We run reconnaissance teams for search and security work, own the aircraft and pay for their repairs. We need an ultra-portable folding quadcopter with a daylight and a thermal camera, which one person carries in a pouch.

1. Volume is 300 aircraft a year. The build cost should stay under €1,500 each, with no more than €20,000 spent on tooling.
2. Take-off mass, complete with battery, must stay under 250 g, the limit of the lightest class in the flight rules.
3. Stowed, with nothing taken off, it must fit a pouch of 220 × 160 × 55 mm.
4. One charge must give 35 minutes of hover in still air.
5. The daylight camera (3840 × 2160) and the thermal camera (320 × 240) must look the same way, from the horizon to straight down.
6. It must hold its place in a wind of 12 m/s and keep its radio link over 2 km of open ground.
7. It works outdoors, to IP54, from −20 to +55 °C.
8. It is unfolded and stowed by hand, without tools or loose parts.
9. The battery is changed by hand without tools and must not go in upside down. Keys or coins in the same pocket must not short a spare.
10. Our technicians must be able to change a damaged arm with its motor, or a single blade, without opening the sealed electronics.
11. A standard USB-C cable, with a plug body of up to 12.35 × 6.5 mm, must reach the service socket without dismantling the body.

## Design

## What 250 g and 35 minutes leave

At the mass limit the aircraft weighs 2.45 N. Four rotors of 112 mm sweep 0.0394 m², so ideal hover power is 2.45^1.5 / √(2 × 1.2 × 0.0394) = 12.5 W. With about 42 % of the battery's power reaching the air, that is 30 W. Computer, radio, cameras and converters add about 7 W, which makes 37 W.

Thirty-five minutes then take 21.6 Wh. Two pouch cells in series hold 2 × 11.8 = 23.6 Wh and weigh 72 g.

The load cases are:
- **Full thrust:** about 1.5 N per rotor, an estimate. All four give 6 N, or 2.4 times the weight.
- **Wind of 12 m/s:** with a drag area taken as 0.01 m², drag is 0.5 × 1.2 × 144 × 0.01 = 0.86 N. Thrust must rise to 2.6 N.
- **Knocks on an arm:** something should give way before it breaks.

## Choices that the pouch, the mass and the price settle

| Choice | Taken | Weighed against it | Why that loses |
|---|---|---|---|
| Arm levels | front arms on the upper deck, rear arms under the lower | all on one level | stowed, the centrelines of a front and a rear arm pass 4 to 5 mm apart beside the rear motor, but the arms are 6 to 9 mm wide |
| Motors | between the two levels, front ones hanging, rear ones upright | facing outward | the front blade screws reach 56.7 mm, above the pouch's 55; the rear ones clear the ground by 0.8 mm |
| Rotor | 112 mm | 95 mm | 30 × 112/95 + 7 = 42 W, or 33 minutes |
| Cells | two flat pouches, 9.4 mm together | two cylindrical cells, about 18.5 mm | height grows from 51 to about 60 mm, and mass by about 20 g |
| Plates | phenolic laminate | woven carbon-epoxy | carbon is much stiffer, but dearer and denser, and it screens the aerials |
| Covers and housings | powder-printed PA12 | moulded | twelve shapes at about €4,000 a tool pass the tooling limit |

## A fold that carries thrust and yields to a knock from one side

A front arm is 80 mm from pivot to rotor, so full thrust tilts it with 1.5 × 80 = 120 N mm. A titanium pin with a 4 mm journal clamps the arm to the deck's ear between PTFE washers. A disc spring under the lock nut holds 100 N. Across the 4 mm radius of the pin's head this resists 400 N mm, and the nut can take up wear.

A ball plunger holds each end of the swing. Its 1.5 mm ball sits in a 1.25 mm hole, 9.8 mm from the pivot. Release takes 5 to 7 N × tan 56° × 9.8 mm = 0.07 to 0.10 N m, plus friction. The motor's reaction peaks at 0.02 N m, so motor torque alone can't fold an arm. There is no positive lock: a hard knock toward the stowed position folds it, but one the other way meets the hard stop. Nothing is made to give there, nor under a knock from above or below. The load that breaks arm, bush or pin must be worked out, and a part that yields first chosen, before release.

The plunger's bush has a 6 mm head that runs in a rebate of the arm and forms the hard stop. Front arms swing 120° and rear arms 130°.

The arm is 2.5 mm thick and tapers from 9 to 6 mm. Where the taper begins, with the wire groove taken out, stress is 1.5 × 62 / 7.1 = 13 MPa, which phenolic carries easily, as it breaks at about 100 MPa in bending. Stiffness is the weak side. With 7 GPa and about 8 mm⁴ the tip rises 1.5 × 80³ / (3 × 7000 × 8) = 4.6 mm at full thrust, and the arm would ring near 30 Hz.

## Keeping the electronics dry and cool

A printed tub stands between the decks, which are 15.9 mm apart. The upper deck closes it on foam squeezed from 1.5 to 1 mm. The top cover seals on soft foam, squeezed from 1 to 0.65 mm, because its 0.8 mm skin can't hold down a firm gasket. Solid feet and columns set both gaps. Screw holes in the tub are blind.

The computer's heat goes through a pad and the cover's opening into a finned aluminium sink. At 3 W and about 8 K/W a bare sink would run some 24 K above the air, so about 80 °C on the hottest day. Its fins would burn a hand that stows the aircraft, so an open nylon guard is bonded to the cover over them. Its 1 mm bars leave gaps of 5 mm and stand 1.2 mm clear of the fins. They cover about a fifth of the openings. If a fifth of the cooling goes with that, 8 / 0.8 = 10 K/W make it 30 K, so about 85 °C. That figure is an estimate for hover. On the ground no rotor blows over the sink, so the idling computer's 1.5 W must be tried there as well. Putty leads the radio's heat into the upper deck, but phenolic spreads heat poorly, so the radio needs a hot test too.

## Two cameras on one axis

Both cameras share a head that a 2.4 g servo turns directly. About 10 g at 13 mm from the axis ask for 1.3 mN m. A link would add play outside the servo's feedback. The camera leads pass through the tilt axis, so their length hardly changes. Roll isn't corrected mechanically.

| Axis | Needs | Has |
|---|---|---|
| Rotor | about 6 mN m in hover, 15 at full thrust | 12 mN m rated, 20 peak; direct drive on two ball bearings |
| Camera tilt | 1.3 mN m | 20 mN m rated, 40 peak |
| Arm fold | holds 0.02 N m | 0.07 N m or more at the detent |

## A battery that goes in one way up

The pack slides in from the tail on printed rails, through a frame with a notch for its key lug. A finger lifts one latch to release it. The live sockets lie 0.8 mm behind 2.2 mm holes, so a key or coin can't bridge them. The aircraft's pins sit in a plug that floats 0.3 mm, so the pack's play doesn't bend them.

Full thrust takes about 30 × 2.45^1.5 + 7 = 122 W, or 16.5 A. That is a little more than the 15 A that the 2 mm contacts carry continuously, so it must be brief. With every motor at its limit, 25 A flow against a peak rating of 30 A. The flight controller therefore holds the current, averaged over one second, to 15 A, and only shorter peaks pass. At 15 A the rotors get 15 × 7.4 − 7 = 104 W, which lift (104 / 30)^(2/3) = 2.3 times the weight, so long climbs get a little slower. That still asks 6 × 2.3 = 14 mN m of motors rated at 12. Before release the lasting limit must come down to about 12 A, at which they lift about twice the weight.

## What each piece is made of

| Pieces | Material | Process and what it asks |
|---|---|---|
| Decks, side plates, battery frame, arms | phenolic laminate | routed; round inside corners and reliefs at tabs |
| Tub, cover, fin guard, camera shell, cap and yoke, aerial holder, sleeve, plug, cradle, battery case and nose | PA12 | powder printing; walls mostly 0.8 mm, close bores drilled or reamed |
| Blades, two hands | PA6-GF30 | injection moulding: 2,400 a year justify two tools; walls down to about 0.85 mm end in a thin wedge |
| Pivot pins | titanium grade 5 | turned, sockets broached |
| Spacers, bushes, lens rings | aluminium 6061-T6 | turned, anodised |
| Heat sink | aluminium 6061-T6 | milled, anodised |
| Gaskets | foam | cut from sheet |
| Two boards | FR4 | etched and reflowed |

Motors, servo, cameras, computer, radio, satellite receiver, flow sensor, aerials, cells, protection board, contacts, plungers and fasteners are bought.

## Leads, assembly and repair

Three wires lie in a groove of each arm, pass the pivot with slack and end in a keyed plug on the tub's outside wall. Leads from the cameras, servo and aerials are laid into a notch of the tub's rim and potted. Every lead socket on the flight board has a different number of poles.

Assembly starts with the lower deck and rear arms. Then come the battery frame, tub, cradle and plug, aerials and camera head, boards and side plates. The upper deck follows with its arms, then the cover, blades and battery.

To change an arm, a technician unplugs the motor, takes off one nut and draws the pin. A blade hangs on one shoulder screw.

## Check against the brief

The model lacks three changes that are needed before release. Its head can't yet tilt 25° upward, and its upper deck and cover aren't cut back above the head. No part of an arm's mounting is made to yield first under a knock that can't fold the arm. The lasting current limit is still 15 A, not 12 A.

| Need | Verdict |
|---|---|
| 1 Cost | Not costed. Phenolic plate, printed nylon and only two moulds serve it. At about €4,000 each the moulds take €8,000 of the €20,000; the build cost must be added up from quotes |
| 2 Under 250 g | To be tested: 249 g by estimate, with no real margin: the fins' guard takes 0.9 g of it, and the head's wider tilt must make do with the last 1 g; weigh the first aircraft |
| 3 Pouch | Met: 192 × 142 × 51 mm, with the guard over the fins |
| 4 35 minutes | To be tested. The sum leaves 9 % of the charge, and none of it is set aside for cold or ageing |
| 5 Cameras | Missed in wind: both turn together through 90°, which is enough in still air only. Nose-on to a 12 m/s wind the aircraft leans by atan(0.86 / 2.45) = 19°, and the highest view drops as far below the horizon. Before release the head must also be made to tilt 25° upward, which allows for about a third more drag than that guess. Its lens barrels then rise to 43.5 mm, through the upper deck and cover, and its cap meets the satellite receiver's pad and the bosses of the cover's front screws. To be worked out: new places for the receiver and those screws, and a deck and cover that are cut back above the head and still sealed. A head set low enough to clear them would strike the ground when it looks straight down |
| 6 Wind, link | To be tested. Thrust suffices on paper; the aerials hang clear under the nose |
| 7 IP54, −20 to +55 °C | To be tested: seals, cells in the cold, computer, radio and flight sensors in the heat. The cells' own warming must be worked out too: pouch cells usually stand 60 °C, only 5 °C above the hottest day |
| 8 Folding by hand | Met: no tools or loose parts |
| 9 Battery | Met: one latch, key lug, sunk contacts |
| 10 Repair | Met: the tub stays closed. A rear arm's root overlaps the battery rail by 0.3 mm, so the pack comes out first and the rail is pressed aside |
| 11 USB-C | To be tested: the 13 × 7.2 mm port passes the plug, but the boards are drawn bare, so its reach to the socket must be tried |

The arms' flexibility is the main risk in flight. If the controller can't live with a 30 Hz arm, the arms need a stiffer laminate, and its grams must be found elsewhere.

design.py (build123d, millimetres) builds the pieces and their assembly, and ends with product, the parts list, where each made piece names the folder of its shop programs. Its other words: bodies: what moves as one, the first standing still; joins: how the copies of a body hold; joints: a tree, each at 0 in the pose drawn; after: joints that move first; flexible: thin and springy; stops: copies that meet at the end of a range; followers: pushed along until they touch; cables: drawn only; order: each copy with the way it comes from, and how far; show: about six seconds of the product at work; comes_out: pulls right out; bends: pressed aside as the other moves; limbs: a latch, tab or flap that bends as part of its piece; yearly: how many are made in a year; spec: the ratings, loads, sizes and flows of such a product; drives: what moves each axis; balances: it walks, flies, swims or balances. Part 1 of 3:

FILE: design.py
"""Folding reconnaissance quadcopter under 250 g, with a daylight and a thermal camera. The nose points to -y, so the aircraft's left is +x."""

import functools
import math

from build123d import *


CUT = Mode.SUBTRACT

# ---------------------------------------------------------------- levels
PLATE, DECK_T = 2, 1.8  # side plates and battery frame; decks
ARM_T = 2.5
SHIM_T = 0.2  # PTFE on both sides of an arm
BELLY_Z = 19  # underside of the lower deck
DECK_GAP = 15.9
FLOOR_Z = BELLY_Z + DECK_T
ROOF_Z = FLOOR_Z + DECK_GAP
TOP_Z = ROOF_Z + DECK_T
WALL = 0.8  # printed walls
RELIEF = 0.85  # radius of the router's reliefs at the roots of tabs
SLOT_PLAY, GLUE_GAP = 0.1, 0.05

# ---------------------------------------------------------------- arms and folds
FRONT_PIVOT, FRONT_ROTOR = (37, 54), (96, 0)
REAR_PIVOT, REAR_ROTOR = (36, 146), (88.5, 192)
FOLD = {True: 120, False: 130}  # front, rear: stowed, the front motors lie beside the rear blades
ROOT_R, FAN_R, FAN_TOOTH = 6.9, 12, 36  # the fan runs on so many degrees beyond each detent
ROOT_W, TIP_W, EAR_W = 9, 6, 12.4
PAD_R = 6.9
BUMPER_R = 4.5  # lobe that guards a front motor
PIVOT_D = 4
PIVOT_PLAY = 0.04
PIVOT_M, PIVOT_PITCH = 2.5, 0.45
PIVOT_HEAD_D, PIVOT_HEAD_T, PIVOT_SOCKET, PIVOT_SOCKET_DEEP, CHIP_ROOM = 8, 0.8, 1.5, 1.5, 0.3
DISC, DISC_FREE, DISC_FITTED = (8, 3.2, 0.3), 0.55, 0.36  # disc spring under the nut, which is run down 150 degrees from touch, to 100 N, and takes up wear
WELL_D, WELL_DEEP = PIVOT_HEAD_D + 0.3, PIVOT_HEAD_T + SHIM_T
SHOULDER_L, PILOT_L = SHIM_T + ARM_T - PIVOT_HEAD_T, 0.8  # the pin's journal in the arm, and in the deck, where it slides and doesn't seat
STUD_L, STUD_PLAIN = 5.7, 1.7
LEAD_IN, EDGE_BREAK = 0.3, 0.2
PIVOT_NUT, PLUNGER_NUT = (5, 3.5), (5.5, 4)  # DIN 985 M2.5 and M3: across flats, height
DETENT_R = 9.8
DETENT_ANGLE = {True: 180, False: 212}  # front, rear: about the pivot, from outboard
DIMPLE_D = 1.25  # drilled right through, so that grit falls out
BUSH_D, BUSH_L, BUSH_HEAD_D, BUSH_HEAD_T = 4.5, DECK_T - 0.15, 6, 1  # the head is the arm's hard stop
REBATE_W, REBATE_DEEP = BUSH_HEAD_D + 0.2, 1  # in which that head runs
COLLAR = (3.2, 6, 2.5)
PLUNGER_M, PLUNGER_PITCH, PLUNGER_L, PLUNGER_BALL, PLUNGER_STROKE = 3, 0.5, 10, 1.5, 0.5  # the smallest stock plunger, whose nut is a size up on the pivot's
PLUNGER_GAP = 0.1  # it is screwed in until it touches, backed off so far, and locked
BALL_OUT = PLUNGER_GAP + (PLUNGER_BALL - math.sqrt(PLUNGER_BALL**2 - DIMPLE_D**2)) / 2  # as it lies in a dimple
GROOVE_W, GROOVE_DEEP, GROOVE_START, GROOVE_END = 2.9, 1, 15, 6  # for the motor's leads
CORE_D = 0.9  # 26 AWG

# ---------------------------------------------------------------- motors and blades
MOTOR_H, BELL_D, BELL_Z, BELL_TOP, BELL_TAP = 10.5, 16, 3.6, 2.4, 2.3
MOTOR_PCD, MOTOR_M, MOTOR_FOOT, STEM_D = 9.7, 1.4, 1.5, 6.4
MOTOR_CLOCK = {True: -14, False: 0}  # front, rear: first screw from the arm's line
STATOR_D, STATOR_Z, STACK_H, TUBE_D, SHAFT_D = 12.4, 3.8, 4, 5, 1.5
BEARING_D, BEARING_W, BEARING_Z = 4, 2, (0.7, 5.8)
BLADE_AT = 4.3  # blade screws from the rotor's axis
HUB_D, HUB_H, HUB_BORE, HUB_PLAY = 6, 4.2, 3.2, 0.2
BLADE_SHOULDER, SHOULDER_PLAY, BLADE_THREAD = 3, 0.03, 2  # the shoulder is ground to f9
CAMBER = 0.05  # of the chord
WEDGE_L, WEDGE_DROP = 0.9, 0.6  # a blade keeps the wall that the melt needs, and runs out in a wedge to an edge of 0.25
BLADE = [  # from the hinge, leading and trailing edge across, their heights, thickness, and that at the wedge
    (1, 2.2, -2.2, 0, 0, 3.6, 3),
    (4, 2.9, -3.2, 0.5, -0.9, 2.4, 1.8),
    (8, 5, -5.6, 2.6, -3.2, 1.8, 1.1),
    (12, 6.5, -7.5, 3.8, -4.6, 1.5, 0.95),
    (17, 6.8, -8.4, 3.3, -4.5, 1.3, 0.9),
    (24, 6, -8, 2, -3.3, 1.1, 0.85),
    (32, 4.6, -6.9, 0.8, -2.3, 1, 0.85),
    (40, 3, -5.9, 0.1, -1.5, 0.95, 0.85),
    (46, 1.4, -5.1, -0.2, -1.2, 0.9, 0.85),
    (50, -0.6, -4.4, -0.3, -1, 0.9, 0.85),
    (51.7, -2.2, -3.8, -0.5, -0.8, 0.9, 0.85),
]
BLADE_FOLD = (120, 50)  # a blade swings over the bell by the first angle, and the other way by the second
ROTOR_TURN, BLADE_SWING = (-30, -45, 10, 45), ((-25, -5), (0, 0), (0, 0), (0, 0))

# ---------------------------------------------------------------- decks, side plates, spacers
NOSE_Y, NOSE_X = -9, 18.6
CHIN_Y, CHIN_NOTCH = 12, (17.6, 23.5)  # front edge of the lower deck, and the notch into which the head swings
WAIST_X, LUG_X = 22.5, 27.6
WINDOW_X, BELLY_WINDOW_X = 16.5, 19
TAIL_Y, EYE_R = 163, 3.4  # end of the decks; laminate left round a screw
POCKET_DEEP = 1.2  # lightens the nose and keeps it closed
CHEEK_AT, CHEEK_FLARE, CHEEK_L = (20.3, -8), 4, 46
CHEEK_TOP, CHEEK_BOTTOM = 40.6, 17.7
CHEEK_EARS = (12.8, 19.8)  # length above and below the decks
CHEEK_TABS, TAB_L = (27, 39), 6
SPACER_D, SPACER_M, SPACER_PITCH, SPACER_TAP = 4, 2, 0.4, 5
SPACERS = [(s * 24.5, y) for y in (66, 158) for s in (1, -1)]
SINK_D = 4.5  # countersink for ISO 10642 M2
M2_CLEAR = 2.2
SCREW_D, SCREW_CLEAR, PILOT_D, BOSS_D = 1.7, 2, 1.35, 4.2  # thread-forming screws in nylon
SHORT_SCREW, LONG_SCREW, TIP_ROOM = 6, 8, 0.5
SEAL_T, SEAL_GAP = 0.3, 0.25  # sealing washers of the cover screws, free and squeezed
FLANGE_T, COVER_SEAT = 1.6, 2  # nylon under the screws' heads

# ---------------------------------------------------------------- tub, cover, heat sink
TUB_X, TUB_Y, TUB_R, RIM_W = 22, (36, 161), 4, 2.6
GASKET_T, GASKET_GAP, TUB_GASKET_T, TUB_GASKET_GAP = 1, 0.65, 1.5, 1  # foam under the cover and on the tub, free and squeezed
RADIO_POSTS = [(s * 14.6, 41) for s in (1, -1)]
COLUMNS = [(s * 14.6, y) for y in (106, 156) for s in (1, -1)]
YOKE_PADS = [(s * 14.6, 27.5) for s in (1, -1)]
LUGS = [(s * 14.6, 57.5) for s in (1, -1)]  # hang from the tub's walls, and keep the cover down on its gasket
NOSE_PADS = [(s * 14.6, 14) for s in (1, -1)]  # on the yoke's brackets; they keep the cover's nose down on its gasket
COVER_SCREWS = NOSE_PADS + LUGS + COLUMNS
LEAD_Y, LEAD_Z, SPIGOT_D = {True: 74.5, False: 118}, 26, 4  # the motors' sockets on the tub's walls
MOTOR_PLUG, PLUG_GRIP = (4, 7.8, 4), 3  # length in the socket, width and height; length outside it
NOTCH_X, NOTCH_Z, NOTCH_WIDE = -6.3, 27, 4.4  # open to the rim: the nose's leads are laid in with their plugs on
PORT_Y, PORT_Z, PORT, TETHER_L = 86.5, 31.1, (13, 7.2), 15  # passes the largest USB Type-C overmould, 12.35 x 6.5
VENT_Z = 29
COVER_X, COVER_Y, COVER_H, COVER_RIM = 19.2, (-8.4, 161), 4.1, 2.4
FOOT_D, EYE_D = 3.6, 6.8  # the cover's feet, and the gasket's eyes round the front two
COVER_CHIN, COVER_SLOPE = 16.6, 10  # half width of the front edge; run of the sloping front
HUMP_H, HUMP_FOOT, HUMP_CROWN, HUMP_Y = 10.1, 11.2, 9.7, (4, 29, 38)
SINK_Y, SINK_L, FIN_T, FIN_GAP, FINS, FIN_H, SINK_BASE, SINK_LAP = 122, 68, 0.6, 2.5, 7, 4.8, 0.8, 2  # 8 K/W in hover when bare, about 10 under its guard
SINK_W = FINS * FIN_T + (FINS - 1) * FIN_GAP
GUARD_GAP, GUARD_BAR, GUARD_TOP, GUARD_BARS = 1.2, 1, 1.6, 13  # air round the fins; width, height and number of the bars, whose gaps keep a fingertip out

# ---------------------------------------------------------------- electronics, all
BOARD_W, BOARD_L, BOARD_T, BOARD_R = 38, 40, 1, 3
STACK_Y, STACK_PITCH, STACK_POST_D = 82, 30.5, 5.6
STACK_HOLES = [(a * STACK_PITCH / 2, b * STACK_PITCH / 2) for a in (1, -1) for b in (1, -1)]
STACK_POSTS = [(x, STACK_Y + y) for x, y in STACK_HOLES]
MOTOR_BOARD_Z, FLIGHT_BOARD_Z, DAMPER_NECK, DAMPER_D, DAMPER_TOP, DAMPER_SQUEEZE = 23.5, 28.5, 3, 4.6, 1.2, 0.2
LINK_X, HOST_X, SERVO_X, GNSS_X, FLOW_X = -4.8, 7.5, -8.9, -0.5, 8.4  # JST SH sockets along the boards' ends, of 10, 7, 3, 6 and 4 poles: each lead fits its own only
POWER_PADS = [(-9, -17), (-4.5, -17)]  # minus, plus
PHASE_X, PHASE_Y, PHASE_PITCH = 12.6, 6.2, 4
COMPUTER, COMPUTER_Y, COMPUTER_CAN = (30, 40), 131, 2
COMPUTER_POSTS = [(a * 12.5, COMPUTER_Y + b * 17.5) for a in (1, -1) for b in (1, -1)]
PAD, PAD_T, PAD_GAP = (14, 16), 1.5, 1.1
COMPUTER_Z = TOP_Z + COVER_H - PAD_GAP - COMPUTER_CAN - BOARD_T
RADIO_Z, RADIO_Y = 32, (39, 54)
SHIELD, SHIELD_H = ((-11, 11), (-1, 8.5)), 1.8  # the radio's, from its screws; putty leads its heat into the upper deck
SHIELD_TOP = RADIO_Z + BOARD_T + SHIELD_H
FLOW_AT, FLOW_EYE = (6, 51), (12, 6.5)
GNSS_Y, GNSS_W, GNSS_PAD_T = 17, 16, 2

# ---------------------------------------------------------------- camera head
TILT_Y, TILT_Z, TILT = 13, 28.2, 90
HEAD_FACE, HEAD_SPLIT, HEAD_BACK = 19, 8, 7  # ahead of the tilt axis
HEAD_R, HEAD_X, HEAD_WALL, HEAD_SIDE = 8, 16.9, 1.2, 1
WING_X, WING_Z = 19.7, (-5, 6.6)
LENS_X, BARREL_D, BARREL_FOOT_D, BARREL_L = 9.5, 13.2, 15.2, 3.5
LENS_M, LENS_PITCH = 8, 0.5  # M8 x 0.5 lens thread
RING_D, RING_L = {"daylight": 10.8, "thermal": 9.7}, 2.5
RING_MOUTH, NOTCH_W, NOTCH_DEEP = 8.7, {"daylight": 1.5, "thermal": 0.5}, 0.5
MODULE_W, MODULE_L = 11.6, 8.5
O_RING, O_RING_SEAT, O_RING_DEEP = 1.5, 11.7, 1.15
CAP_SCREWS, CAP_SEAT, CAP_BOSS = (3.4, -3.4), 1.6, 2.8  # from the cap's back
LEAD_HOLE = ((-8.3, -2.8), (-1.6, 1.6))  # passes the plugs of the cameras' leads
EAR_X, EAR_T = 15.1, 1.5  # the cap's ears: one on the servo's horn, one reamed for a shoulder screw
SERVO_W, SERVO_L, SERVO_H, SERVO_TOP, SERVO_PLAY = 8.2, 16.1, 15, 11.7, 0.1
SPLINE_D, SPLINE_TEETH, SPLINE_L = 3.9, 20, 2.4  # the micro servos' 20-tooth spline
HORN_FLOOR, HORN_R, HORN_SCREW_D, HORN_SCREW_L = 0.6, 4.7, 1.4, 4
IDLE_X, IDLE_T = 12.4, 3.8  # the yoke's arm for the shoulder screw: far enough from its ear for the horn to slide onto the spline
BRACKET_W, BRACKET_H = 2, 3.7  # the yoke's brackets under the upper deck, which pass over the cap's ears

# ---------------------------------------------------------------- aerials
AERIAL_Y, ROD_D = 32, 1.5
AERIAL = {"long": (12.8, 74, 8.4, 3.8, (6.8, 2.9)), "short": (7.1, 47, 7, 3, (6.1, 2.3))}  # height, span, boss across and thick, window
HOLDER_X, HOLDER_Z, HOLDER_Y, NECK_X = 6.4, (4, 9.6, 16), (26.9, 37.5), 3.6

# ---------------------------------------------------------------- battery
FRAME_X, FRAME_Y, FRAME_TABS = 25.7, 72, (-7, 7)
PACK_X, PACK_Z, PACK_H, PACK_PLAY = 23.2, 2.5, 12.1, 0.25
PACK_Y, PACK_NOSE_L, PACK_L, PACK_LAP = 71, 10, 102, 2.5
CELL = (44, 87, 4.7)  # two leave a tenth of their thickness to swell
CELL_Y = PACK_L - WALL - 0.5 - CELL[1]
KEY_X, KEY_H = (15.2, 21), 1.1  # lug that lets the pack in one way up only
RAIL_T, RAIL_LIP, STRAP_T = 0.9, 21.5, 1.4
RAIL_WINDOWS = [(77, 88), (90, 101), (111, 122.5), (124.5, 136), (138, 149.5)]
HOOP_Y, FUNNEL, FUNNEL_L = (158, 162), 1.4, 2.5
LATCH_ROOT, LATCH_CATCH, LATCH_END, LATCH_W, LATCH_T = 153.5, 172, 182, 18, 2
TOOTH_W, TOOTH_H, LATCH_PLAY, LATCH_LIFT = 6, 1.4, 0.3, 5.5  # the contacts' grip keeps the pack still within the play
BUFFER = (14, 6, 4)  # foam that holds the pack down on its rails
PLUG_X, PLUG_Z, PLUG_FLOAT, PLUG_FACE, PLUG_GASKET_T = -18.7, 12.5, 0.3, 1.5, 2
POLES = (-1.8, 1.8)  # minus and plus, on stock 2 mm bullet contacts
PIN_D, PIN_L, PIN_GRIP, CUP_L = 2, 11.5, 4, 3  # the pin is bonded so deep in the plug; solder cups
SOCKET_D, SOCKET_L, SOCKET_GRIP = 2.5, 11, 6.5  # the socket is bonded so deep in the pack's nose, one wall behind its face
MOUTH_D, LEAD_D = 2.2, 1.6  # the pins' way into the pack; 18 AWG in ETFE
PLUG_BACK, PLUG_RIB = -12.7, (4.9, -9, -4)
SLEEVE_W, SLEEVE_L, SLEEVE_Z, SLEEVE_BORE = 12.4, 15, 11, (8, 11.8, 16.9)
SLEEVE_SCREWS = [(-9.5, 58), (PLUG_X, 52)]
POWER_SLOT_Y, POWER_SLOT = 60, (4.6, 2.2)


# ================================================================ helpers
def block(x, y, z, mode=Mode.ADD):
    """A box between three pairs of coordinates."""
    with Locations(tuple(sum(v) / 2 for v in (x, y, z))):
        Box(*(abs(v[1] - v[0]) for v in (x, y, z)), mode=mode)


def posts(places, d, z0, z1, mode=Mode.ADD):
    """Upright cylinders."""
    with Locations(*[(x, y, (z0 + z1) / 2) for x, y in places]):
        Cylinder(d / 2, abs(z1 - z0), mode=mode)


def rod(start, way, d, length, mode=Mode.ADD):
    """A cylinder that runs from a point along a direction."""
    with Locations(Plane(start, z_dir=way).location):
        Cylinder(d / 2, length, align=(Align.CENTER, Align.CENTER, Align.MIN), mode=mode)


def outline(corners):
    """A sketch from corners (u, v) or (u, v, radius)."""
    turn = sum(a[0] * b[1] - a[1] * b[0] for a, b in zip(corners, [*corners[1:], corners[0]]))
    with BuildSketch() as sketch:
        Polygon(*[c[:2] for c in (corners if turn > 0 else corners[::-1])], align=None)
        for u, v, *radius in corners:
            if radius:
                fillet(sketch.vertices().sort_by_distance((u, v, 0))[0], radius[0])
    return sketch.sketch


def both_sides(half):
    return [*half, *[(-c[0], *c[1:]) for c in half[::-1]]]


def pane(x, y, r):
    """A rectangle with round corners."""
    return outline([(x[0], y[0], r), (x[1], y[0], r), (x[1], y[1], r), (x[0], y[1], r)])


def turned(profile):
    """A solid of revolution about z from corners (radius, z)."""
    with BuildPart() as part:
        revolve(Plane.XZ * outline(profile), Axis.Z)
    return part.part


def polar(r, degrees):
    return r * math.cos(math.radians(degrees)), r * math.sin(math.radians(degrees))


# ================================================================ arms
def arm_line(front):
    """Length from pivot to rotor, and sweep away from the middle of the aircraft."""
    pivot, rotor = (FRONT_PIVOT, FRONT_ROTOR) if front else (REAR_PIVOT, REAR_ROTOR)
    return math.dist(pivot, rotor), math.degrees(math.atan2(abs(rotor[1] - pivot[1]), rotor[0] - pivot[0]))


def detent_angles(front):
    start = DETENT_ANGLE[front] - arm_line(front)[1]
    return start, start + FOLD[front]


def arm_rebate(front):
    """Way of the detent bush's head, which meets its ends"""
    spare = math.degrees((REBATE_W - BUSH_HEAD_D) / 2 / DETENT_R)
    with BuildSketch() as rebate:
        with BuildLine(mode=Mode.PRIVATE):
            track = CenterArc((0, 0), DETENT_R, detent_angles(front)[0] + spare, FOLD[front] - 2 * spare)
        SlotArc(track, REBATE_W)
    return rebate.sketch


def motor_screws(front):
    return [(arm_line(front)[0] + x, y) for x, y in (polar(MOTOR_PCD / 2, MOTOR_CLOCK[front] + a) for a in (0, 120, 240))]


@functools.cache
def arm_plan(front):
    """Outline of an arm: pivot at the origin, motor along +x."""
    length = arm_line(front)[0]
    with BuildSketch() as plan:
        with BuildLine():
            rim = CenterArc((0, 0), FAN_R, detent_angles(front)[0] - FAN_TOOTH, FOLD[front] + 2 * FAN_TOOTH)
            Polyline(rim @ 1, (FAN_R + 6, -ROOT_W / 2), (length, -TIP_W / 2), (length, TIP_W / 2), (FAN_R + 6, ROOT_W / 2), polar(ROOT_R + 1, 55), rim @ 0)
        make_face()
        with Locations((length, 0)):
            Circle(PAD_R)
        if front:
            with Locations(motor_screws(front)[0]):
                Circle(BUMPER_R)
        fillet(plan.vertices().filter_by(lambda v: (v.X > 0 or abs(math.hypot(v.X, v.Y) - FAN_R) < 0.01) and v.X < FAN_R + 7 and is_corner(plan.sketch, v)), 3)
        fillet(plan.vertices().filter_by(lambda v: v.X > length / 2 and is_corner(plan.sketch, v)), 4)
    return plan.sketch


def is_corner(sketch, vertex):
    at = Vector(vertex)
    ways = [e.tangent_at(t) for e in sketch.edges() for t in (0, 1) if (e.position_at(t) - at).length < 1e-5]
    return len(ways) == 2 and ways[0].cross(ways[1]).length > 1e-3


def arm(front, left):
    """z = 0 is the face toward the deck and the motor."""
    length = arm_line(front)[0]
    with BuildPart() as part:
        extrude(arm_plan(front), ARM_T, dir=(0, 0, -1))
        posts([(0, 0), (length, 0)], PIVOT_D, -ARM_T, 0, CUT)
        posts([(0, 0)], WELL_D, -ARM_T, WELL_DEEP - ARM_T, CUT)
        posts(motor_screws(front), MOTOR_M + 0.2, -ARM_T, 0, CUT)
        extrude(arm_rebate(front), REBATE_DEEP, dir=(0, 0, -1), mode=CUT)
        posts([polar(DETENT_R, a) for a in detent_angles(front)], DIMPLE_D, -ARM_T, 0, CUT)
        with BuildSketch():
            with Locations(((GROOVE_START + length - GROOVE_END) / 2, 0)):
                SlotCenterToCenter(length - GROOVE_END - GROOVE_START, GROOVE_W)
        extrude(amount=-GROOVE_DEEP, mode=CUT)
        if not left:
            mirror(about=Plane.XZ, mode=Mode.REPLACE)
    return part.part


def make_front_left_arm():
    return arm(True, True)


def make_front_right_arm():
    return arm(True, False)


def make_rear_left_arm():
    return arm(False, True)


def make_rear_right_arm():
    return arm(False, False)


def make_pivot_pin():
    """z = 0 is the deck's face."""
    r, head = (PIVOT_D - PIVOT_PLAY) / 2, -SHOULDER_L - PIVOT_HEAD_T
    with BuildPart() as part:
        add(turned([(0, head), (PIVOT_HEAD_D / 2 - EDGE_BREAK, head), (PIVOT_HEAD_D / 2, head + EDGE_BREAK), (PIVOT_HEAD_D / 2, -SHOULDER_L), (r, -SHOULDER_L), (r, PILOT_L - EDGE_BREAK),
                    (r - EDGE_BREAK, PILOT_L), (PIVOT_M / 2, PILOT_L), (PIVOT_M / 2, STUD_L - LEAD_IN), (PIVOT_M / 2 - LEAD_IN, STUD_L), (0, STUD_L)]))
        with BuildSketch(Plane.XY.offset(head)):
            RegularPolygon(PIVOT_SOCKET / 2, 6, major_radius=False)
        extrude(amount=PIVOT_SOCKET_DEEP, mode=CUT)
        posts([(0, 0)], PIVOT_SOCKET, head, head + PIVOT_SOCKET_DEEP + CHIP_ROOM, CUT)
    return part.part


def make_detent_bush():
    """z = 0 is the head's seat on the deck."""
    r, bore, head = (BUSH_D - GLUE_GAP) / 2, PLUNGER_M / 2, BUSH_HEAD_D / 2
    with BuildPart() as part:
        add(turned([(bore, -BUSH_HEAD_T), (head, -BUSH_HEAD_T), (head, 0), (r, 0), (r, BUSH_L - LEAD_IN), (r - LEAD_IN, BUSH_L), (bore, BUSH_L)]))
    return part.part


def make_spacer():
    with BuildPart() as part:
        posts([(0, 0)], SPACER_D, 0, DECK_GAP)
        chamfer(part.edges().filter_by(GeomType.CIRCLE), EDGE_BREAK)
        posts([(0, 0)], SPACER_M - SPACER_PITCH, 0, DECK_GAP, CUT)
        posts([(0, 0)], SPACER_M, 0, SPACER_TAP, CUT)
        posts([(0, 0)], SPACER_M, DECK_GAP - SPACER_TAP, DECK_GAP, CUT)
    return part.part


# ================================================================ blades
def camber_line(row, share, hand=1):
    """The point of a blade section's middle line, from the trailing edge (0) to the leading edge (1)."""
    x, lead, trail, high, low, _, _ = row
    arch = CAMBER * (lead - trail) * min(x / 12, 1) * 4 * share * (1 - share)
    return Vector(x, hand * (trail + share * (lead - trail)), low + share * (high - low) + arch)


def blade_section(row, hand):
    """Thickness laid on the middle line: an elliptic nose, a slow taper, and the trailing wedge."""
    _, lead, trail, high, low, thick, knee = row
    wedge = min(WEDGE_L * (lead - trail) / math.hypot(lead - trail, high - low) ** 2, 0.5)
    shape = [(1, knee), (0.6, (thick + knee) / 2), (0.2, thick), (0.08, 0.8 * thick), (0.02, 0.44 * thick)]
    top, under = ([camber_line(row, 1 - c * (1 - wedge), hand) + (0, 0, way * t / 2) for c, t in shape] for way in (1, -1))
    edge = [camber_line(row, 0, hand) + (0, 0, way * (knee - WEDGE_DROP) / 2) for way in (-1, 1)]
    steps = [-c**0.5 for c, _ in shape]
    skin = Edge.make_spline([*top, camber_line(row, 1, hand), *under[::-1]], parameters=[*steps, 0, *[-t for t in steps[::-1]]])
    return Wire([skin, *Wire.make_polygon([under[0], *edge, top[0]], close=False).edges()])


@functools.cache
def blade(hand, bored=True):
    """Hinge at the origin, span along +x; hand 1 lifts when it turns anticlockwise."""
    with BuildPart() as part:
        add(Solid.make_loft([blade_section(row, hand) for row in BLADE]))
        Cylinder(HUB_D / 2, HUB_H)
        if bored:
            Cylinder(HUB_BORE / 2, 2 * HUB_H, mode=CUT)
    return part.part


def make_blade_ccw():
    return blade(1)


def make_blade_cw():
    return blade(-1)


# ================================================================ decks and plates
def on_cheek(along, out, side=1):
    """A point in plan, measured along a side plate from its front edge and outward from its inner face."""
    c, s = polar(1, CHEEK_FLARE)
    return side * (CHEEK_AT[0] + along * s + out * c), CHEEK_AT[1] + along * c - out * s


def about_pivot(front, r, degrees):
    """Both sides' points at a radius and angle from the pivots."""
    x, y = FRONT_PIVOT if front else REAR_PIVOT
    u, v = polar(r, degrees)
    return [(side * (x + u), y - v if front else y + v) for side in (1, -1)]


def fold_holes(front):
    """Diameter and places of the reamed holes for pivot pins and detent bushes."""
    return [(PIVOT_D, about_pivot(front, 0, 0)), (BUSH_D, about_pivot(front, DETENT_R, DETENT_ANGLE[front]))]


def round_eye(screw, edge):
    """Corners of a window's edge where it goes round a screw, toward the tail."""
    x, y = screw
    return [(edge, y - EYE_R, 1.7), (x - EYE_R, y - EYE_R, 2.8), (x - EYE_R, y + EYE_R, 2.8), (edge, y + EYE_R, 1.7)]


def cheek_slots():
    with BuildSketch() as slots:
        for side in (1, -1):
            with Locations(*[on_cheek(u, PLATE / 2, side) for u in CHEEK_TABS]):
                SlotCenterToCenter(TAB_L, PLATE + SLOT_PLAY, rotation=90 - side * CHEEK_FLARE)
    return slots.sketch


@functools.cache
def upper_pocket():
    return outline(both_sides([(15, -4.5, 2), *round_eye(NOSE_PADS[0], 16), (16, 49, 3)]))


def make_upper_deck():
    """z = 0 is the underside."""
    px, py = FRONT_PIVOT
    ear = CHEEK_EARS[0] + 0.1
    half = [(NOSE_X, NOSE_Y, 1), (NOSE_X, NOSE_Y + 3, 1.1), (*on_cheek(3.5, -0.1), 1), on_cheek(ear, -0.1), (*on_cheek(ear, PLATE + 1.6), 1), (*on_cheek(CHEEK_L + 2, PLATE + 1.6), 4),
            (px + 5, py - EAR_W / 2, 4), (px + 5, py + EAR_W / 2, 4), (LUG_X, py + 7, 2), (LUG_X, SPACERS[0][1] + 2.5, 2.5), (WAIST_X, SPACERS[0][1] + 6, 3),
            (WAIST_X, SPACERS[2][1] - 6, 3), (LUG_X, SPACERS[2][1] - 2.5, 2.5), (LUG_X, SPACERS[2][1] + 2.5, 2.5), (WAIST_X, TAIL_Y, 3)]
    (x, lug_y), tail_y = LUGS[0], COLUMNS[2][1]
    window = [(x - EYE_R, 57, 2), (x - EYE_R, lug_y + EYE_R, 1.5), (WINDOW_X, lug_y + EYE_R, 3), *round_eye(COLUMNS[0], WINDOW_X), *round_eye(COLUMNS[2], WINDOW_X)[:2], (x - EYE_R, tail_y + 2, 2)]
    with BuildPart() as part:
        extrude(outline(both_sides(half)), DECK_T)
        posts([on_cheek(ear - 0.7, -0.8, side) for side in (1, -1)], 2.2, 0, DECK_T, CUT)  # relief for the side plates' ears
        extrude(outline(both_sides(window)), DECK_T, mode=CUT)
        extrude(Pos(0, 0, DECK_T - POCKET_DEEP) * upper_pocket(), POCKET_DEEP, mode=CUT)
        extrude(cheek_slots(), DECK_T, mode=CUT)
        for d, places in fold_holes(True):
            posts(places, d, 0, DECK_T, CUT)
        posts(about_pivot(True, 0, 0), WELL_D, 0, DISC_FITTED, CUT)  # seats of the disc springs
        posts(COVER_SCREWS, SCREW_CLEAR, 0, DECK_T, CUT)
        with Locations(*[(x, y, DECK_T) for x, y in SPACERS]):
            CounterSinkHole(M2_CLEAR / 2, SINK_D / 2, counter_sink_angle=90)
    return part.part


def make_lower_deck():
    """z = 0 is the underside."""
    (px, py), inner, wide = REAR_PIVOT, COLUMNS[0][0] - EYE_R, BELLY_WINDOW_X
    half = [(*CHIN_NOTCH, 1.5), (CHIN_NOTCH[0], CHIN_Y, 1), (*on_cheek(CHIN_Y - CHEEK_AT[1] + 0.3, PLATE + 1.6), 1), (*on_cheek(CHEEK_L, PLATE + 1.6), 3), (WAIST_X + 1, 44, 3), (WAIST_X + 1, SPACERS[0][1] - 8, 3),
            (LUG_X, SPACERS[0][1] - 2.5, 2.5), (LUG_X, SPACERS[0][1] + 2.5, 2.5), (WAIST_X, SPACERS[0][1] + 6, 3), (WAIST_X, py - 13, 4), (px + 7, py - EAR_W / 2, 5.5), (px + 7, py + EAR_W / 2, 5.5),
            (LUG_X, py + 8, 3), (LUG_X, SPACERS[2][1] + 2.5, 2.5), (WAIST_X, TAIL_Y, 3), (inner, TAIL_Y, 3), (inner, py + 4, 3)]
    shoulder, sleeve = [(wide, YOKE_PADS[0][1] + EYE_R, 3), *round_eye(RADIO_POSTS[0], wide)[:3]], SLEEVE_SCREWS[0]
    fore = [*shoulder, (wide, RADIO_POSTS[0][1] + EYE_R, 3), (wide, 61.5, 3), (inner - 1, 61.5, 2), (inner - 1, FRAME_Y - 2.5, 3), (1 - inner, FRAME_Y - 2.5, 3), (1 - inner, sleeve[1] + EYE_R, 1.5),
            (sleeve[0] + EYE_R, sleeve[1] + EYE_R, 2.5), (sleeve[0] + EYE_R, sleeve[1] - EYE_R, 3), (-inner, sleeve[1] - EYE_R, 2), *[(-x, y, r) for x, y, r in shoulder[2::-1]]]
    aft = both_sides([(wide, FRAME_Y + PLATE + 2.5, 3), *round_eye(COLUMNS[0], wide), (wide, py - 5, 3)])
    with BuildPart() as part:
        extrude(outline(both_sides(half)), DECK_T)
        for window in (fore, aft):
            extrude(outline(window), DECK_T, mode=CUT)
        extrude(cheek_slots(), DECK_T, mode=CUT)
        with BuildSketch():
            with Locations(*[(x, FRAME_Y + PLATE / 2) for x in FRAME_TABS]):
                SlotCenterToCenter(TAB_L, PLATE + SLOT_PLAY)
            with Locations((PLUG_X, POWER_SLOT_Y)):
                SlotOverall(*POWER_SLOT)
        extrude(amount=DECK_T, mode=CUT)
        for d, places in fold_holes(False):
            posts(places, d, 0, DECK_T, CUT)
        posts(about_pivot(False, 0, 0), WELL_D, DECK_T - DISC_FITTED, DECK_T, CUT)  # seats of the disc springs
        posts(RADIO_POSTS + COLUMNS + YOKE_PADS + SLEEVE_SCREWS, SCREW_CLEAR, 0, DECK_T, CUT)
        posts([p for p in STACK_POSTS if p[1] < STACK_Y], STACK_POST_D + 0.4, 0, DECK_T, CUT)  # the tub's posts locate in these
        with Locations(*[Location((x, y, 0), (180, 0, 0)) for x, y in SPACERS]):
            CounterSinkHole(M2_CLEAR / 2, SINK_D / 2, counter_sink_angle=90)
    return part.part


def reliefs(corners):
    """Round reliefs for inside corners (u, v, way out of the plate in u, in v)."""
    posts([(u + a * 0.5, v + b * 0.5) for u, v, a, b in corners], 2 * RELIEF, 0, PLATE, CUT)


def make_side_plate():
    """x runs toward the tail from the front edge; y is the height above the floor."""
    ends = [(u - TAB_L / 2, u + TAB_L / 2) for u in CHEEK_TABS]
    lower = [p for a, b in ends for p in ((a, FLOOR_Z), (a, BELLY_Z, 0.4), (b, BELLY_Z, 0.4), (b, FLOOR_Z))]
    upper = [p for a, b in ends[::-1] for p in ((b, ROOF_Z), (b, TOP_Z, 0.4), (a, TOP_Z, 0.4), (a, ROOF_Z))]
    low, high, middle = FLOOR_Z + 1.8, ROOF_Z - 1.8, 22.5
    with BuildPart() as part:
        extrude(outline([(0, CHEEK_BOTTOM, 1), (CHEEK_EARS[1], CHEEK_BOTTOM, 0.6), (CHEEK_EARS[1], FLOOR_Z), *lower, (CHEEK_L, FLOOR_Z, 1), (CHEEK_L, ROOF_Z, 1), *upper,
                         (CHEEK_EARS[0], ROOF_Z), (CHEEK_EARS[0], CHEEK_TOP, 1), (0, CHEEK_TOP, 1.5)]), PLATE)
        reliefs([(CHEEK_EARS[1], FLOOR_Z, 1, -1), (CHEEK_EARS[0], ROOF_Z, 1, 1)] + [(u, v, a, b) for pair in ends for u, a in zip(pair, (-1, 1)) for v, b in ((FLOOR_Z, -1), (ROOF_Z, 1))])
        for window in ([(3, low), (middle - 1.8, low), (3, high - 0.6)], [(5.4, high), (middle, low + 0.8), (2 * middle - 5.4, high)], [(middle + 1.8, low), (2 * middle - 3, low), (2 * middle - 3, high - 0.6)]):
            extrude(outline([(u, v, 0.9) for u, v in window]), PLATE, mode=CUT)
    return part.part


def make_battery_frame():
    """y is the height above the floor."""
    ends = [(u - TAB_L / 2, u + TAB_L / 2) for u in FRAME_TABS]
    tabs = [p for a, b in ends[::-1] for p in ((b, BELLY_Z), (b, FLOOR_Z - 0.1, 0.4), (a, FLOOR_Z - 0.1, 0.4), (a, BELLY_Z))]
    with BuildPart() as part:
        extrude(outline([(-FRAME_X, 0, 1.8), (FRAME_X, 0, 1.8), (FRAME_X, BELLY_Z, 3), *tabs, (-FRAME_X, BELLY_Z, 3)]), PLATE)
        reliefs([(u, BELLY_Z, a, 1) for pair in ends for u, a in zip(pair, (-1, 1))])
        x, low, high, key = PACK_X + PACK_PLAY, PACK_Z - 0.1, PACK_Z + PACK_H + PACK_PLAY, (KEY_X[0] - 0.8, KEY_X[1] + 0.8)
        extrude(outline([(-x, low, RELIEF), (x, low, RELIEF), (x, high, RELIEF), (key[1], high), (key[1], high + KEY_H, RELIEF), (key[0], high + KEY_H, RELIEF), (key[0], high), (-x, high, RELIEF)]), PLATE, mode=CUT)
    return part.part


# ================================================================ tub, cover and seals
def tub_plan(inset):
    return pane((inset - TUB_X, TUB_X - inset), (TUB_Y[0] + inset, TUB_Y[1] - inset), TUB_R - inset)


MOTOR_SOCKETS = [Plane((side * TUB_X, LEAD_Y[front], LEAD_Z), (0, 0, 1) if front else (0, 1, 0), (side, 0, 0)) for front in (True, False) for side in (1, -1)]  # x toward the plug, z out of the wall


def port_plan(grow):
    return Plane.YZ * pane((-PORT[0] / 2 - grow, PORT[0] / 2 + grow), (-PORT[1] / 2 - grow, PORT[1] / 2 + grow), 1 + grow)


def make_tub():
    """Closed room for the electronics between the decks."""
    rim, deep, board_deep, sleeve_deep = DECK_GAP - TUB_GASKET_GAP, SHORT_SCREW - DECK_T + TIP_ROOM, SHORT_SCREW - BOARD_T + TIP_ROOM, LONG_SCREW - FLANGE_T - DECK_T + TIP_ROOM
    stack, radio, computer = MOTOR_BOARD_Z - FLOOR_Z, RADIO_Z - FLOOR_Z, COMPUTER_Z - FLOOR_Z
    with BuildPart() as part:
        extrude(tub_plan(0), rim)
        extrude(Pos(0, 0, WALL) * tub_plan(WALL), rim - 2 * WALL, mode=CUT)
        extrude(Pos(0, 0, WALL) * tub_plan(RIM_W), rim, mode=CUT)
        posts(COLUMNS, BOSS_D, 0, DECK_GAP)
        posts(RADIO_POSTS, BOSS_D, 0, radio)
        posts(COMPUTER_POSTS, BOSS_D - 0.4, 0, computer)
        posts(SLEEVE_SCREWS, BOSS_D, 0, sleeve_deep + WALL)
        posts(LUGS, BOSS_D, DECK_GAP - deep - WALL, DECK_GAP)
        posts(STACK_POSTS, STACK_POST_D, -DECK_T, stack)
        chamfer(part.edges().group_by(Axis.Z)[0], LEAD_IN)
        for x, y in COLUMNS + RADIO_POSTS:
            block((x, math.copysign(TUB_X - WALL / 2, x)), (y - WALL / 2, y + WALL / 2), (0, 4))  # ribs to the wall
        for x, y in LUGS:
            block((x, math.copysign(TUB_X - WALL / 2, x)), (y - WALL / 2, y + WALL / 2), (DECK_GAP - deep - WALL, rim))
        posts(RADIO_POSTS, PILOT_D, 0, deep, CUT)  # all blind, so that no water comes in
        posts(COLUMNS, PILOT_D, 0, LONG_SCREW - STRAP_T - DECK_T + TIP_ROOM, CUT)
        posts(SLEEVE_SCREWS, PILOT_D, 0, sleeve_deep, CUT)
        posts(COLUMNS + LUGS, PILOT_D, DECK_GAP - deep, DECK_GAP, CUT)
        posts(RADIO_POSTS, PILOT_D, radio - board_deep, radio, CUT)
        posts(COMPUTER_POSTS, PILOT_D, computer - board_deep, computer, CUT)
        posts(STACK_POSTS, 3, stack - 3.7, stack, CUT)  # heat-set inserts M2 x 3
        for socket in MOTOR_SOCKETS:
            rod(socket.origin - Vector(0, 0, FLOOR_Z), -socket.z_dir, SPIGOT_D + 0.1, WALL, CUT)
        for grow, mode in ((WALL, Mode.ADD), (0, CUT)):
            block((NOTCH_X - NOTCH_WIDE / 2 - grow, NOTCH_X + NOTCH_WIDE / 2 + grow), (TUB_Y[0], TUB_Y[0] + RIM_W), (NOTCH_Z - FLOOR_Z - grow, rim), mode)
        rod((TUB_X, PORT_Y + TETHER_L, PORT_Z - FLOOR_Z), (-1, 0, 0), 2, WALL, CUT)  # for the stud of the port plug's tether
        extrude(Pos(TUB_X, PORT_Y, PORT_Z - FLOOR_Z) * port_plan(0), WALL, dir=(-1, 0, 0), mode=CUT)
        rod((0, TUB_Y[1], VENT_Z - FLOOR_Z), (0, -1, 0), 2, WALL, CUT)  # barometer vent
        with BuildSketch():
            with Locations(FLOW_AT):
                Rectangle(FLOW_EYE[0] + 0.4, FLOW_EYE[1] + 0.4)
            with Locations((PLUG_X, POWER_SLOT_Y)):
                SlotOverall(*POWER_SLOT)  # potted round the battery leads
        extrude(amount=WALL, mode=CUT)
    return part.part


def make_tub_gasket():
    with BuildPart() as part:
        extrude(tub_plan(0), TUB_GASKET_T)
        extrude(tub_plan(RIM_W), TUB_GASKET_T, mode=CUT)
    return part.part


def cover_plan(inset):
    r = max(3 - inset, 0.6)
    return outline(both_sides([(COVER_CHIN - 0.7 * inset, COVER_Y[0] + inset, r), (COVER_X - inset, COVER_Y[0] + COVER_SLOPE - 2, 6 - inset), (COVER_X - inset, COVER_Y[1] - inset, r + 1)]))


def cover_body(inset):
    """The cover's outside, or with an inset the room in it: a low lid with a sloping front, and the hump over the satellite receiver."""
    foot, top, crown = GASKET_GAP + inset, COVER_H - inset, HUMP_H - inset
    front, toe = COVER_Y[0] - 0.6 + 4.2 * inset, GASKET_GAP + WALL
    with BuildPart() as lid:
        extrude(Pos(0, 0, foot) * cover_plan(inset), top - foot)
        fillet(lid.edges().group_by(Axis.Z)[-1], 1.5 - inset)
        extrude(Plane.YZ * outline([(front - 5, toe - 5 * (COVER_H - toe) / COVER_SLOPE), (front + 2 * COVER_SLOPE, 2 * COVER_H - toe), (front - 5, 2 * COVER_H - toe)]), 25, both=True, mode=CUT)
    with BuildPart() as hump:
        lean = (HUMP_FOOT - HUMP_CROWN) / (HUMP_H - COVER_H)
        extrude(Plane.XZ * outline(both_sides([(HUMP_CROWN + lean * (HUMP_H - foot) - inset, foot), (HUMP_CROWN - 0.75 * inset, crown)])), 60, both=True)
        extrude(Plane.YZ * outline([(COVER_Y[0] + 0.3 + 2 * inset, foot), (COVER_Y[0] + 0.3 + 2 * inset, max(toe, foot + 0.1)), (HUMP_Y[0] + 0.4 * inset, crown), (HUMP_Y[1] - 0.4 * inset, crown), (HUMP_Y[2] + 4 - 3.1 * inset, foot)]),
                20, both=True, mode=Mode.INTERSECT)
        fillet(hump.edges().filter_by(lambda e: e.center().Z > toe + 0.5), 2 - inset)
    with BuildPart() as whole:
        add([lid.part, hump.part])
        if not inset:
            fillet(new_edges(lid.part, hump.part, combined=whole.part).filter_by(lambda e: e.center().Z > toe + 0.6), 2)
    return whole.part


def make_top_cover():
    """z = 0 is the top of the upper deck."""
    with BuildPart() as part:
        add(cover_body(0))
        add(cover_body(WALL), mode=CUT)
        extrude(cover_plan(COVER_RIM), GASKET_GAP + WALL + 0.01, mode=CUT)
        posts(COVER_SCREWS, FOOT_D, 0, GASKET_GAP)  # feet that limit the gasket's squeeze
        posts(NOSE_PADS, EYE_D, GASKET_GAP, GASKET_GAP + WALL)
        posts(COVER_SCREWS, 5.4, GASKET_GAP, COVER_H - WALL / 2)
        posts(COVER_SCREWS, 3.6, COVER_SEAT, HUMP_H, CUT)
        posts(COVER_SCREWS, SCREW_CLEAR, 0, COVER_SEAT, CUT)
        extrude(Pos(0, SINK_Y, 1) * pane(*[(SINK_LAP - v / 2, v / 2 - SINK_LAP) for v in (SINK_W, SINK_L)], 2), COVER_H, mode=CUT)  # closed by the heat sink
    return part.part


def make_cover_gasket():
    with BuildPart() as part:
        extrude(cover_plan(0), GASKET_T)
        extrude(cover_plan(COVER_RIM), GASKET_T, mode=CUT)
        posts(NOSE_PADS, EYE_D, 0, GASKET_T)  # the holes of these screws open into the nose
        posts(NOSE_PADS, FOOT_D + 0.2, 0, GASKET_T, CUT)
    return part.part


def make_heat_sink():
    """z = 0 is the face that is bonded to the cover."""
    with BuildPart() as part:
        block((-SINK_W / 2, SINK_W / 2), (-SINK_L / 2, SINK_L / 2), (0, SINK_BASE + FIN_H))
        with Locations((0, 0, SINK_BASE + FIN_H / 2)), GridLocations(FIN_T + FIN_GAP, 0, FINS - 1, 1):
            Box(FIN_GAP, SINK_L, FIN_H, mode=CUT)
    return part.part


def make_fin_guard():
    """Keeps a hand off the hot fins; z = 0 is the face that is bonded to the cover."""
    x, y, z = SINK_W / 2 + GUARD_GAP, SINK_L / 2 + GUARD_GAP, SINK_BASE + FIN_H + GUARD_GAP
    out, end, top, pitch = x + GUARD_BAR, y + GUARD_BAR, z + GUARD_TOP, (2 * y + GUARD_BAR) / (GUARD_BARS - 1)
    with BuildPart() as part:
        block((-out, out), (-end, end), (0, top))
        chamfer(part.edges().group_by(Axis.Z)[-1], GUARD_TOP / 2)
        block((-x, x), (-y, y), (0, z), CUT)
        with Locations((0, 0, GUARD_BAR + top)), GridLocations(0, pitch, 1, GUARD_BARS - 1):
            Box(3 * out, pitch - GUARD_BAR, 2 * top, mode=CUT)
        block((-GUARD_BAR / 2, GUARD_BAR / 2), (-y, y), (z, top))  # ties the bars together
        for opening in ((0, (z - GUARD_BAR) / 2), ((z + GUARD_BAR) / 2, z)):
            block((-x, x), (-end - 1, end + 1), opening, CUT)  # way for the air along the fins
    return part.part


# ================================================================ camera head; the origin of shell, cap and yoke is the middle of the tilt axis
def head_section():
    return Plane.YZ * outline([(-HEAD_SPLIT, -HEAD_R), (-HEAD_SPLIT, HEAD_R), (-HEAD_FACE, HEAD_R, 1.3), (-HEAD_FACE, -HEAD_R, 1.3)])

def make_camera_shell():
    tip, inner, room = -HEAD_FACE - BARREL_L, HEAD_WALL - HEAD_FACE, LENS_X + MODULE_W / 2 + 0.2
    barrel = turned([(0, HEAD_FACE - 0.9), (BARREL_FOOT_D / 2, HEAD_FACE - 0.9), (BARREL_FOOT_D / 2, HEAD_FACE + 0.1), (BARREL_D / 2, HEAD_FACE + 1.4, 1.5), (BARREL_D / 2, -tip, 0.7), (0, -tip)])
    face = [(HEAD_X, -HEAD_R), (HEAD_X, WING_Z[0], 2), (WING_X, WING_Z[0], 0.6), (WING_X, WING_Z[1], 0.6), (HEAD_X, WING_Z[1], 1), (HEAD_X, HEAD_R)]
    with BuildPart() as part:
        extrude(Plane.XZ.offset(HEAD_FACE) * outline(both_sides(face)), HEAD_WALL, dir=(0, 1, 0))
        extrude(head_section(), WING_X, both=True, mode=Mode.INTERSECT)
        extrude(head_section(), HEAD_X, both=True)
        block((-room, room), (inner, 0), (HEAD_SIDE - HEAD_R, HEAD_R - HEAD_SIDE), CUT)
        for side, kind in ((-1, "daylight"), (1, "thermal")):
            add(Location((side * LENS_X, 0, 0), (90, 0, 0)) * barrel)
            rod((side * LENS_X, tip, 0), (0, 1, 0), RING_D[kind] + 0.3, RING_L + 0.1, CUT)
            rod((side * LENS_X, tip, 0), (0, 1, 0), LENS_M + 0.3, inner - tip, CUT)
            rod((side * LENS_X, inner, 0), (0, -1, 0), O_RING_SEAT, O_RING_DEEP, CUT)
        for z in CAP_SCREWS:
            rod((0, inner, z), (0, 1, 0), BOSS_D - 0.4, -HEAD_BACK - CAP_BOSS - inner)
            rod((0, -HEAD_BACK - CAP_SEAT, z), (0, -1, 0), PILOT_D, SHORT_SCREW + TIP_ROOM, CUT)
    return part.part


def make_camera_cap():
    """Closes the head, and carries it by two ears."""
    lip = HEAD_R - HEAD_SIDE - 0.15
    with BuildPart() as part:
        block((-HEAD_X, HEAD_X), (-HEAD_SPLIT, -HEAD_BACK), (-HEAD_R, HEAD_R))
        for side in (1, -1):
            extrude(Plane.YZ.offset(side * EAR_X) * outline([(-HEAD_BACK, -6.5), (3.6, -2.6, 3), (3.6, 2.6, 3), (-HEAD_BACK, 6.5)]), EAR_T, dir=(side, 0, 0))
            for way in (1, -1):
                block((side * 3, side * (LENS_X + MODULE_W / 2)), (-HEAD_SPLIT - 1.2, -HEAD_SPLIT), (way * (lip - WALL), way * lip))  # lips that locate it
        for z in CAP_SCREWS:
            rod((0, -HEAD_BACK, z), (0, -1, 0), 5.1, CAP_BOSS)
            rod((0, -HEAD_BACK, z), (0, -1, 0), SCREW_CLEAR, CAP_BOSS, CUT)
            rod((0, -HEAD_BACK, z), (0, -1, 0), 3.5, CAP_SEAT, CUT)
        block(LEAD_HOLE[0], (-HEAD_SPLIT, -HEAD_BACK), LEAD_HOLE[1], CUT)
        rod((-EAR_X, 0, 0), (-1, 0, 0), BLADE_SHOULDER, EAR_T, CUT)
        for y in (0, -HORN_R):
            rod((EAR_X, y, 0), (1, 0, 0), HORN_SCREW_D + 0.3, EAR_T, CUT)
    return part.part


def servo_section(grow):
    half = SERVO_W / 2
    return Plane.YZ * pane((-half - grow, SERVO_L - half + grow), (-half - grow, half + grow), 0.8 + grow)


def make_camera_yoke():
    """A sleeve for the servo and an arm for the shoulder screw, on a channel between two columns, whose brackets take the cover's front screws."""
    half, bed, pads = SERVO_W / 2 + SERVO_PLAY, SERVO_TOP - SERVO_H - SERVO_PLAY, [(x, y - TILT_Y) for x, y in YOKE_PADS]
    (x, y), out, web = pads[0], half + WALL, SERVO_L - SERVO_W / 2 + SERVO_PLAY
    eyes, bracket = [(u, v - TILT_Y) for u, v in NOSE_PADS], (ROOF_Z - TILT_Z - BRACKET_H, ROOF_Z - TILT_Z)
    with BuildPart() as part:
        extrude(Pos(bed - WALL, 0, 0) * servo_section(SERVO_PLAY + WALL), SERVO_H - 1, dir=(1, 0, 0))
        block((-x, x), (web, y + BOSS_D / 2), (-out, out))
        block((-x, x), (web + WALL, y + BOSS_D / 2), (-half, half), CUT)
        block((-IDLE_X, bed), (web / 2, web), (-out, out))
        extrude(Plane.YZ.offset(-IDLE_X) * outline([(-3, -3, 2.9), (1, -3), (web / 2, -out), (web / 2, out), (1, 3), (-3, 3, 2.9)]), IDLE_T, dir=(1, 0, 0))
        posts(pads, BOSS_D, FLOOR_Z - TILT_Z, ROOF_Z - TILT_Z)
        posts(eyes, BOSS_D, *bracket)
        for u, v in eyes:
            block((u - BRACKET_W / 2, u + BRACKET_W / 2), (v, y), bracket)
        posts(pads, PILOT_D, FLOOR_Z - TILT_Z, ROOF_Z - TILT_Z, CUT)
        posts(eyes, PILOT_D, *bracket, CUT)
        extrude(Pos(bed, 0, 0) * servo_section(SERVO_PLAY), SERVO_H + 5, dir=(1, 0, 0), mode=CUT)
        block((IDLE_T - IDLE_X, bed - WALL), (0, web + WALL), (-half, half), CUT)  # way for the leads, through the axis
        block((-IDLE_X, bed), (web / 2 - 1, web - 1.2), (-3, 3), CUT)
        rod((-IDLE_X, 0, 0), (1, 0, 0), 3, IDLE_T, CUT)  # heat-set insert M2 x 3
    return part.part


NOTCH_ANGLES = {"daylight": (30, 90, 150), "thermal": (0,)}


def lens_ring(kind):
    """Nut that clamps a camera to the shell; z = 0 is its seat."""
    r = RING_D[kind] / 2
    with BuildPart() as part:
        add(turned([(LENS_M / 2, 0), (r, 0), (r, RING_L), (RING_MOUTH / 2, RING_L), (LENS_M / 2, RING_L - (RING_MOUTH - LENS_M) / 2)]))
        with Locations(*[Location((0, 0, RING_L), (0, 0, a)) for a in NOTCH_ANGLES[kind]]):
            Box(3 * r, NOTCH_W[kind], 2 * NOTCH_DEEP, mode=CUT)  # for a pin spanner
    return part.part


def make_daylight_ring():
    return lens_ring("daylight")


def make_thermal_ring():
    return lens_ring("thermal")


# ================================================================ aerials
def make_aerial_holder():
    """The origin lies on the floor under the aerials."""
    front, back = (y - AERIAL_Y for y in HOLDER_Y)
    bottom, step, top = HOLDER_Z
    screws = [(x, y - AERIAL_Y) for x, y in YOKE_PADS]
    with BuildPart() as upper:
        block((-HOLDER_X, HOLDER_X), (front, back), (step, top))
        fillet(upper.edges(), 0.9)
    with BuildPart() as lower:
        with BuildSketch(Plane.XZ.offset(-back)) as face:
            with BuildLine():
                sag = ThreePointArc((-HOLDER_X + 0.1, bottom + 0.8), (0, bottom), (HOLDER_X - 0.1, bottom + 0.8))
                Polyline(sag @ 1, (HOLDER_X - 0.1, step + 1), (-HOLDER_X + 0.1, step + 1), sag @ 0)
            make_face()
            fillet(face.vertices().group_by(Axis.Y)[0], 1.6)
        extrude(amount=back - front - 0.7)
        fillet(lower.faces().sort_by(Axis.Y)[0].edges().filter_by(lambda e: e.center().Z < step), 0.9)
    with BuildPart() as part:
        add([upper.part, lower.part])
        chin = CHIN_NOTCH[1] - AERIAL_Y
        extrude(Plane.YZ * outline([(front + 1.5, top - 0.5), (back - 1, top - 0.5), (back - 1, BELLY_Z), (chin - 0.1, BELLY_Z), (chin - 0.1, FLOOR_Z + 0.2), (chin + 1.3, FLOOR_Z + 0.2), (chin + 1.9, FLOOR_Z + 0.5),
                                    (chin + 1.9, FLOOR_Z + 1.6, 0.3), (chin - 1.5, FLOOR_Z + 1.6, 0.6), (chin - 1.5, BELLY_Z - 1.3, 0.6), (front - 1, top + 0.4, 1)]), NECK_X, both=True)  # neck, hooked over the deck's edge
        extrude(Pos(0, 0, BELLY_Z - FLANGE_T) * outline(both_sides([(screws[0][0] + 2.3, screws[0][1] - 2.3, 2), (screws[0][0] + 2.3, screws[0][1] + 2.3, 2), (NECK_X, 0)])), FLANGE_T)
        posts(screws, SCREW_CLEAR, top, BELLY_Z, CUT)
        for kind, (z, _, boss, thick, window) in AERIAL.items():
            with BuildSketch(Plane.XY.offset(z)):
                with Locations((0, 5)):
                    SlotCenterToCenter(10, boss + 0.2, rotation=90)
            extrude(amount=thick / 2 + 0.02, both=True, mode=CUT)  # the aerials slide in from behind
            with BuildSketch(Plane.YZ):
                with Locations((5, z)):
                    SlotCenterToCenter(10, thick + 0.04 if kind == "long" else ROD_D + 0.2)
            extrude(amount=HOLDER_X + 1, both=True, mode=CUT)
            with BuildSketch(Plane.XZ):
                with Locations((0, z)):
                    SlotOverall(*window)
            extrude(amount=-front + 0.5, mode=CUT)
    return part.part


def aerial(kind):
    _, span, boss, thick, _ = AERIAL[kind]
    with BuildPart() as part:
        Cylinder(boss / 2, thick)
        rod((-span / 2, 0, 0), (1, 0, 0), ROD_D, span)
        rod((0, 0, 0), (0, 1, 0), 2, 5.8)  # sleeve of the coaxial lead
        if kind == "long":
            add(Rot(0, 90, 0) * turned([(0, -8.4), (1.5, -8.4), (thick / 2 - 0.05, -6), (thick / 2 - 0.05, 6), (1.5, 8.4), (0, 8.4)]))
    return part.part


def make_long_aerial():
    return aerial("long")


def make_short_aerial():
    return aerial("short")


# ================================================================ battery; the origin of its pieces is the middle of the pack's lower front edge
def pack_section(inset):
    return Plane.XZ * pane((inset - PACK_X, PACK_X - inset), (inset, PACK_H - inset), max(1 - inset, 0.3))


def make_battery_case():
    with BuildPart() as part:
        extrude(Pos(0, PACK_NOSE_L, 0) * pack_section(0), PACK_L - PACK_NOSE_L, dir=(0, 1, 0))
        extrude(Pos(0, PACK_NOSE_L, 0) * pack_section(WALL), PACK_L - PACK_NOSE_L - WALL, dir=(0, 1, 0), mode=CUT)
        for side in (1, -1):
            for y in (3, 6, 9):
                block((side * (PACK_X - 0.2), side * (PACK_X + 0.6)), (PACK_L - y - 0.6, PACK_L - y + 0.6), (2, PACK_H - 2))  # grip ribs
        catch = LATCH_CATCH - PACK_Y
        extrude(Plane.YZ * outline([(catch, PACK_H), (catch, PACK_H + TOOTH_H), (catch - 1, PACK_H + TOOTH_H), (catch - 4.5, PACK_H)]), TOOTH_W / 2, both=True)  # tooth for the latch
    return part.part
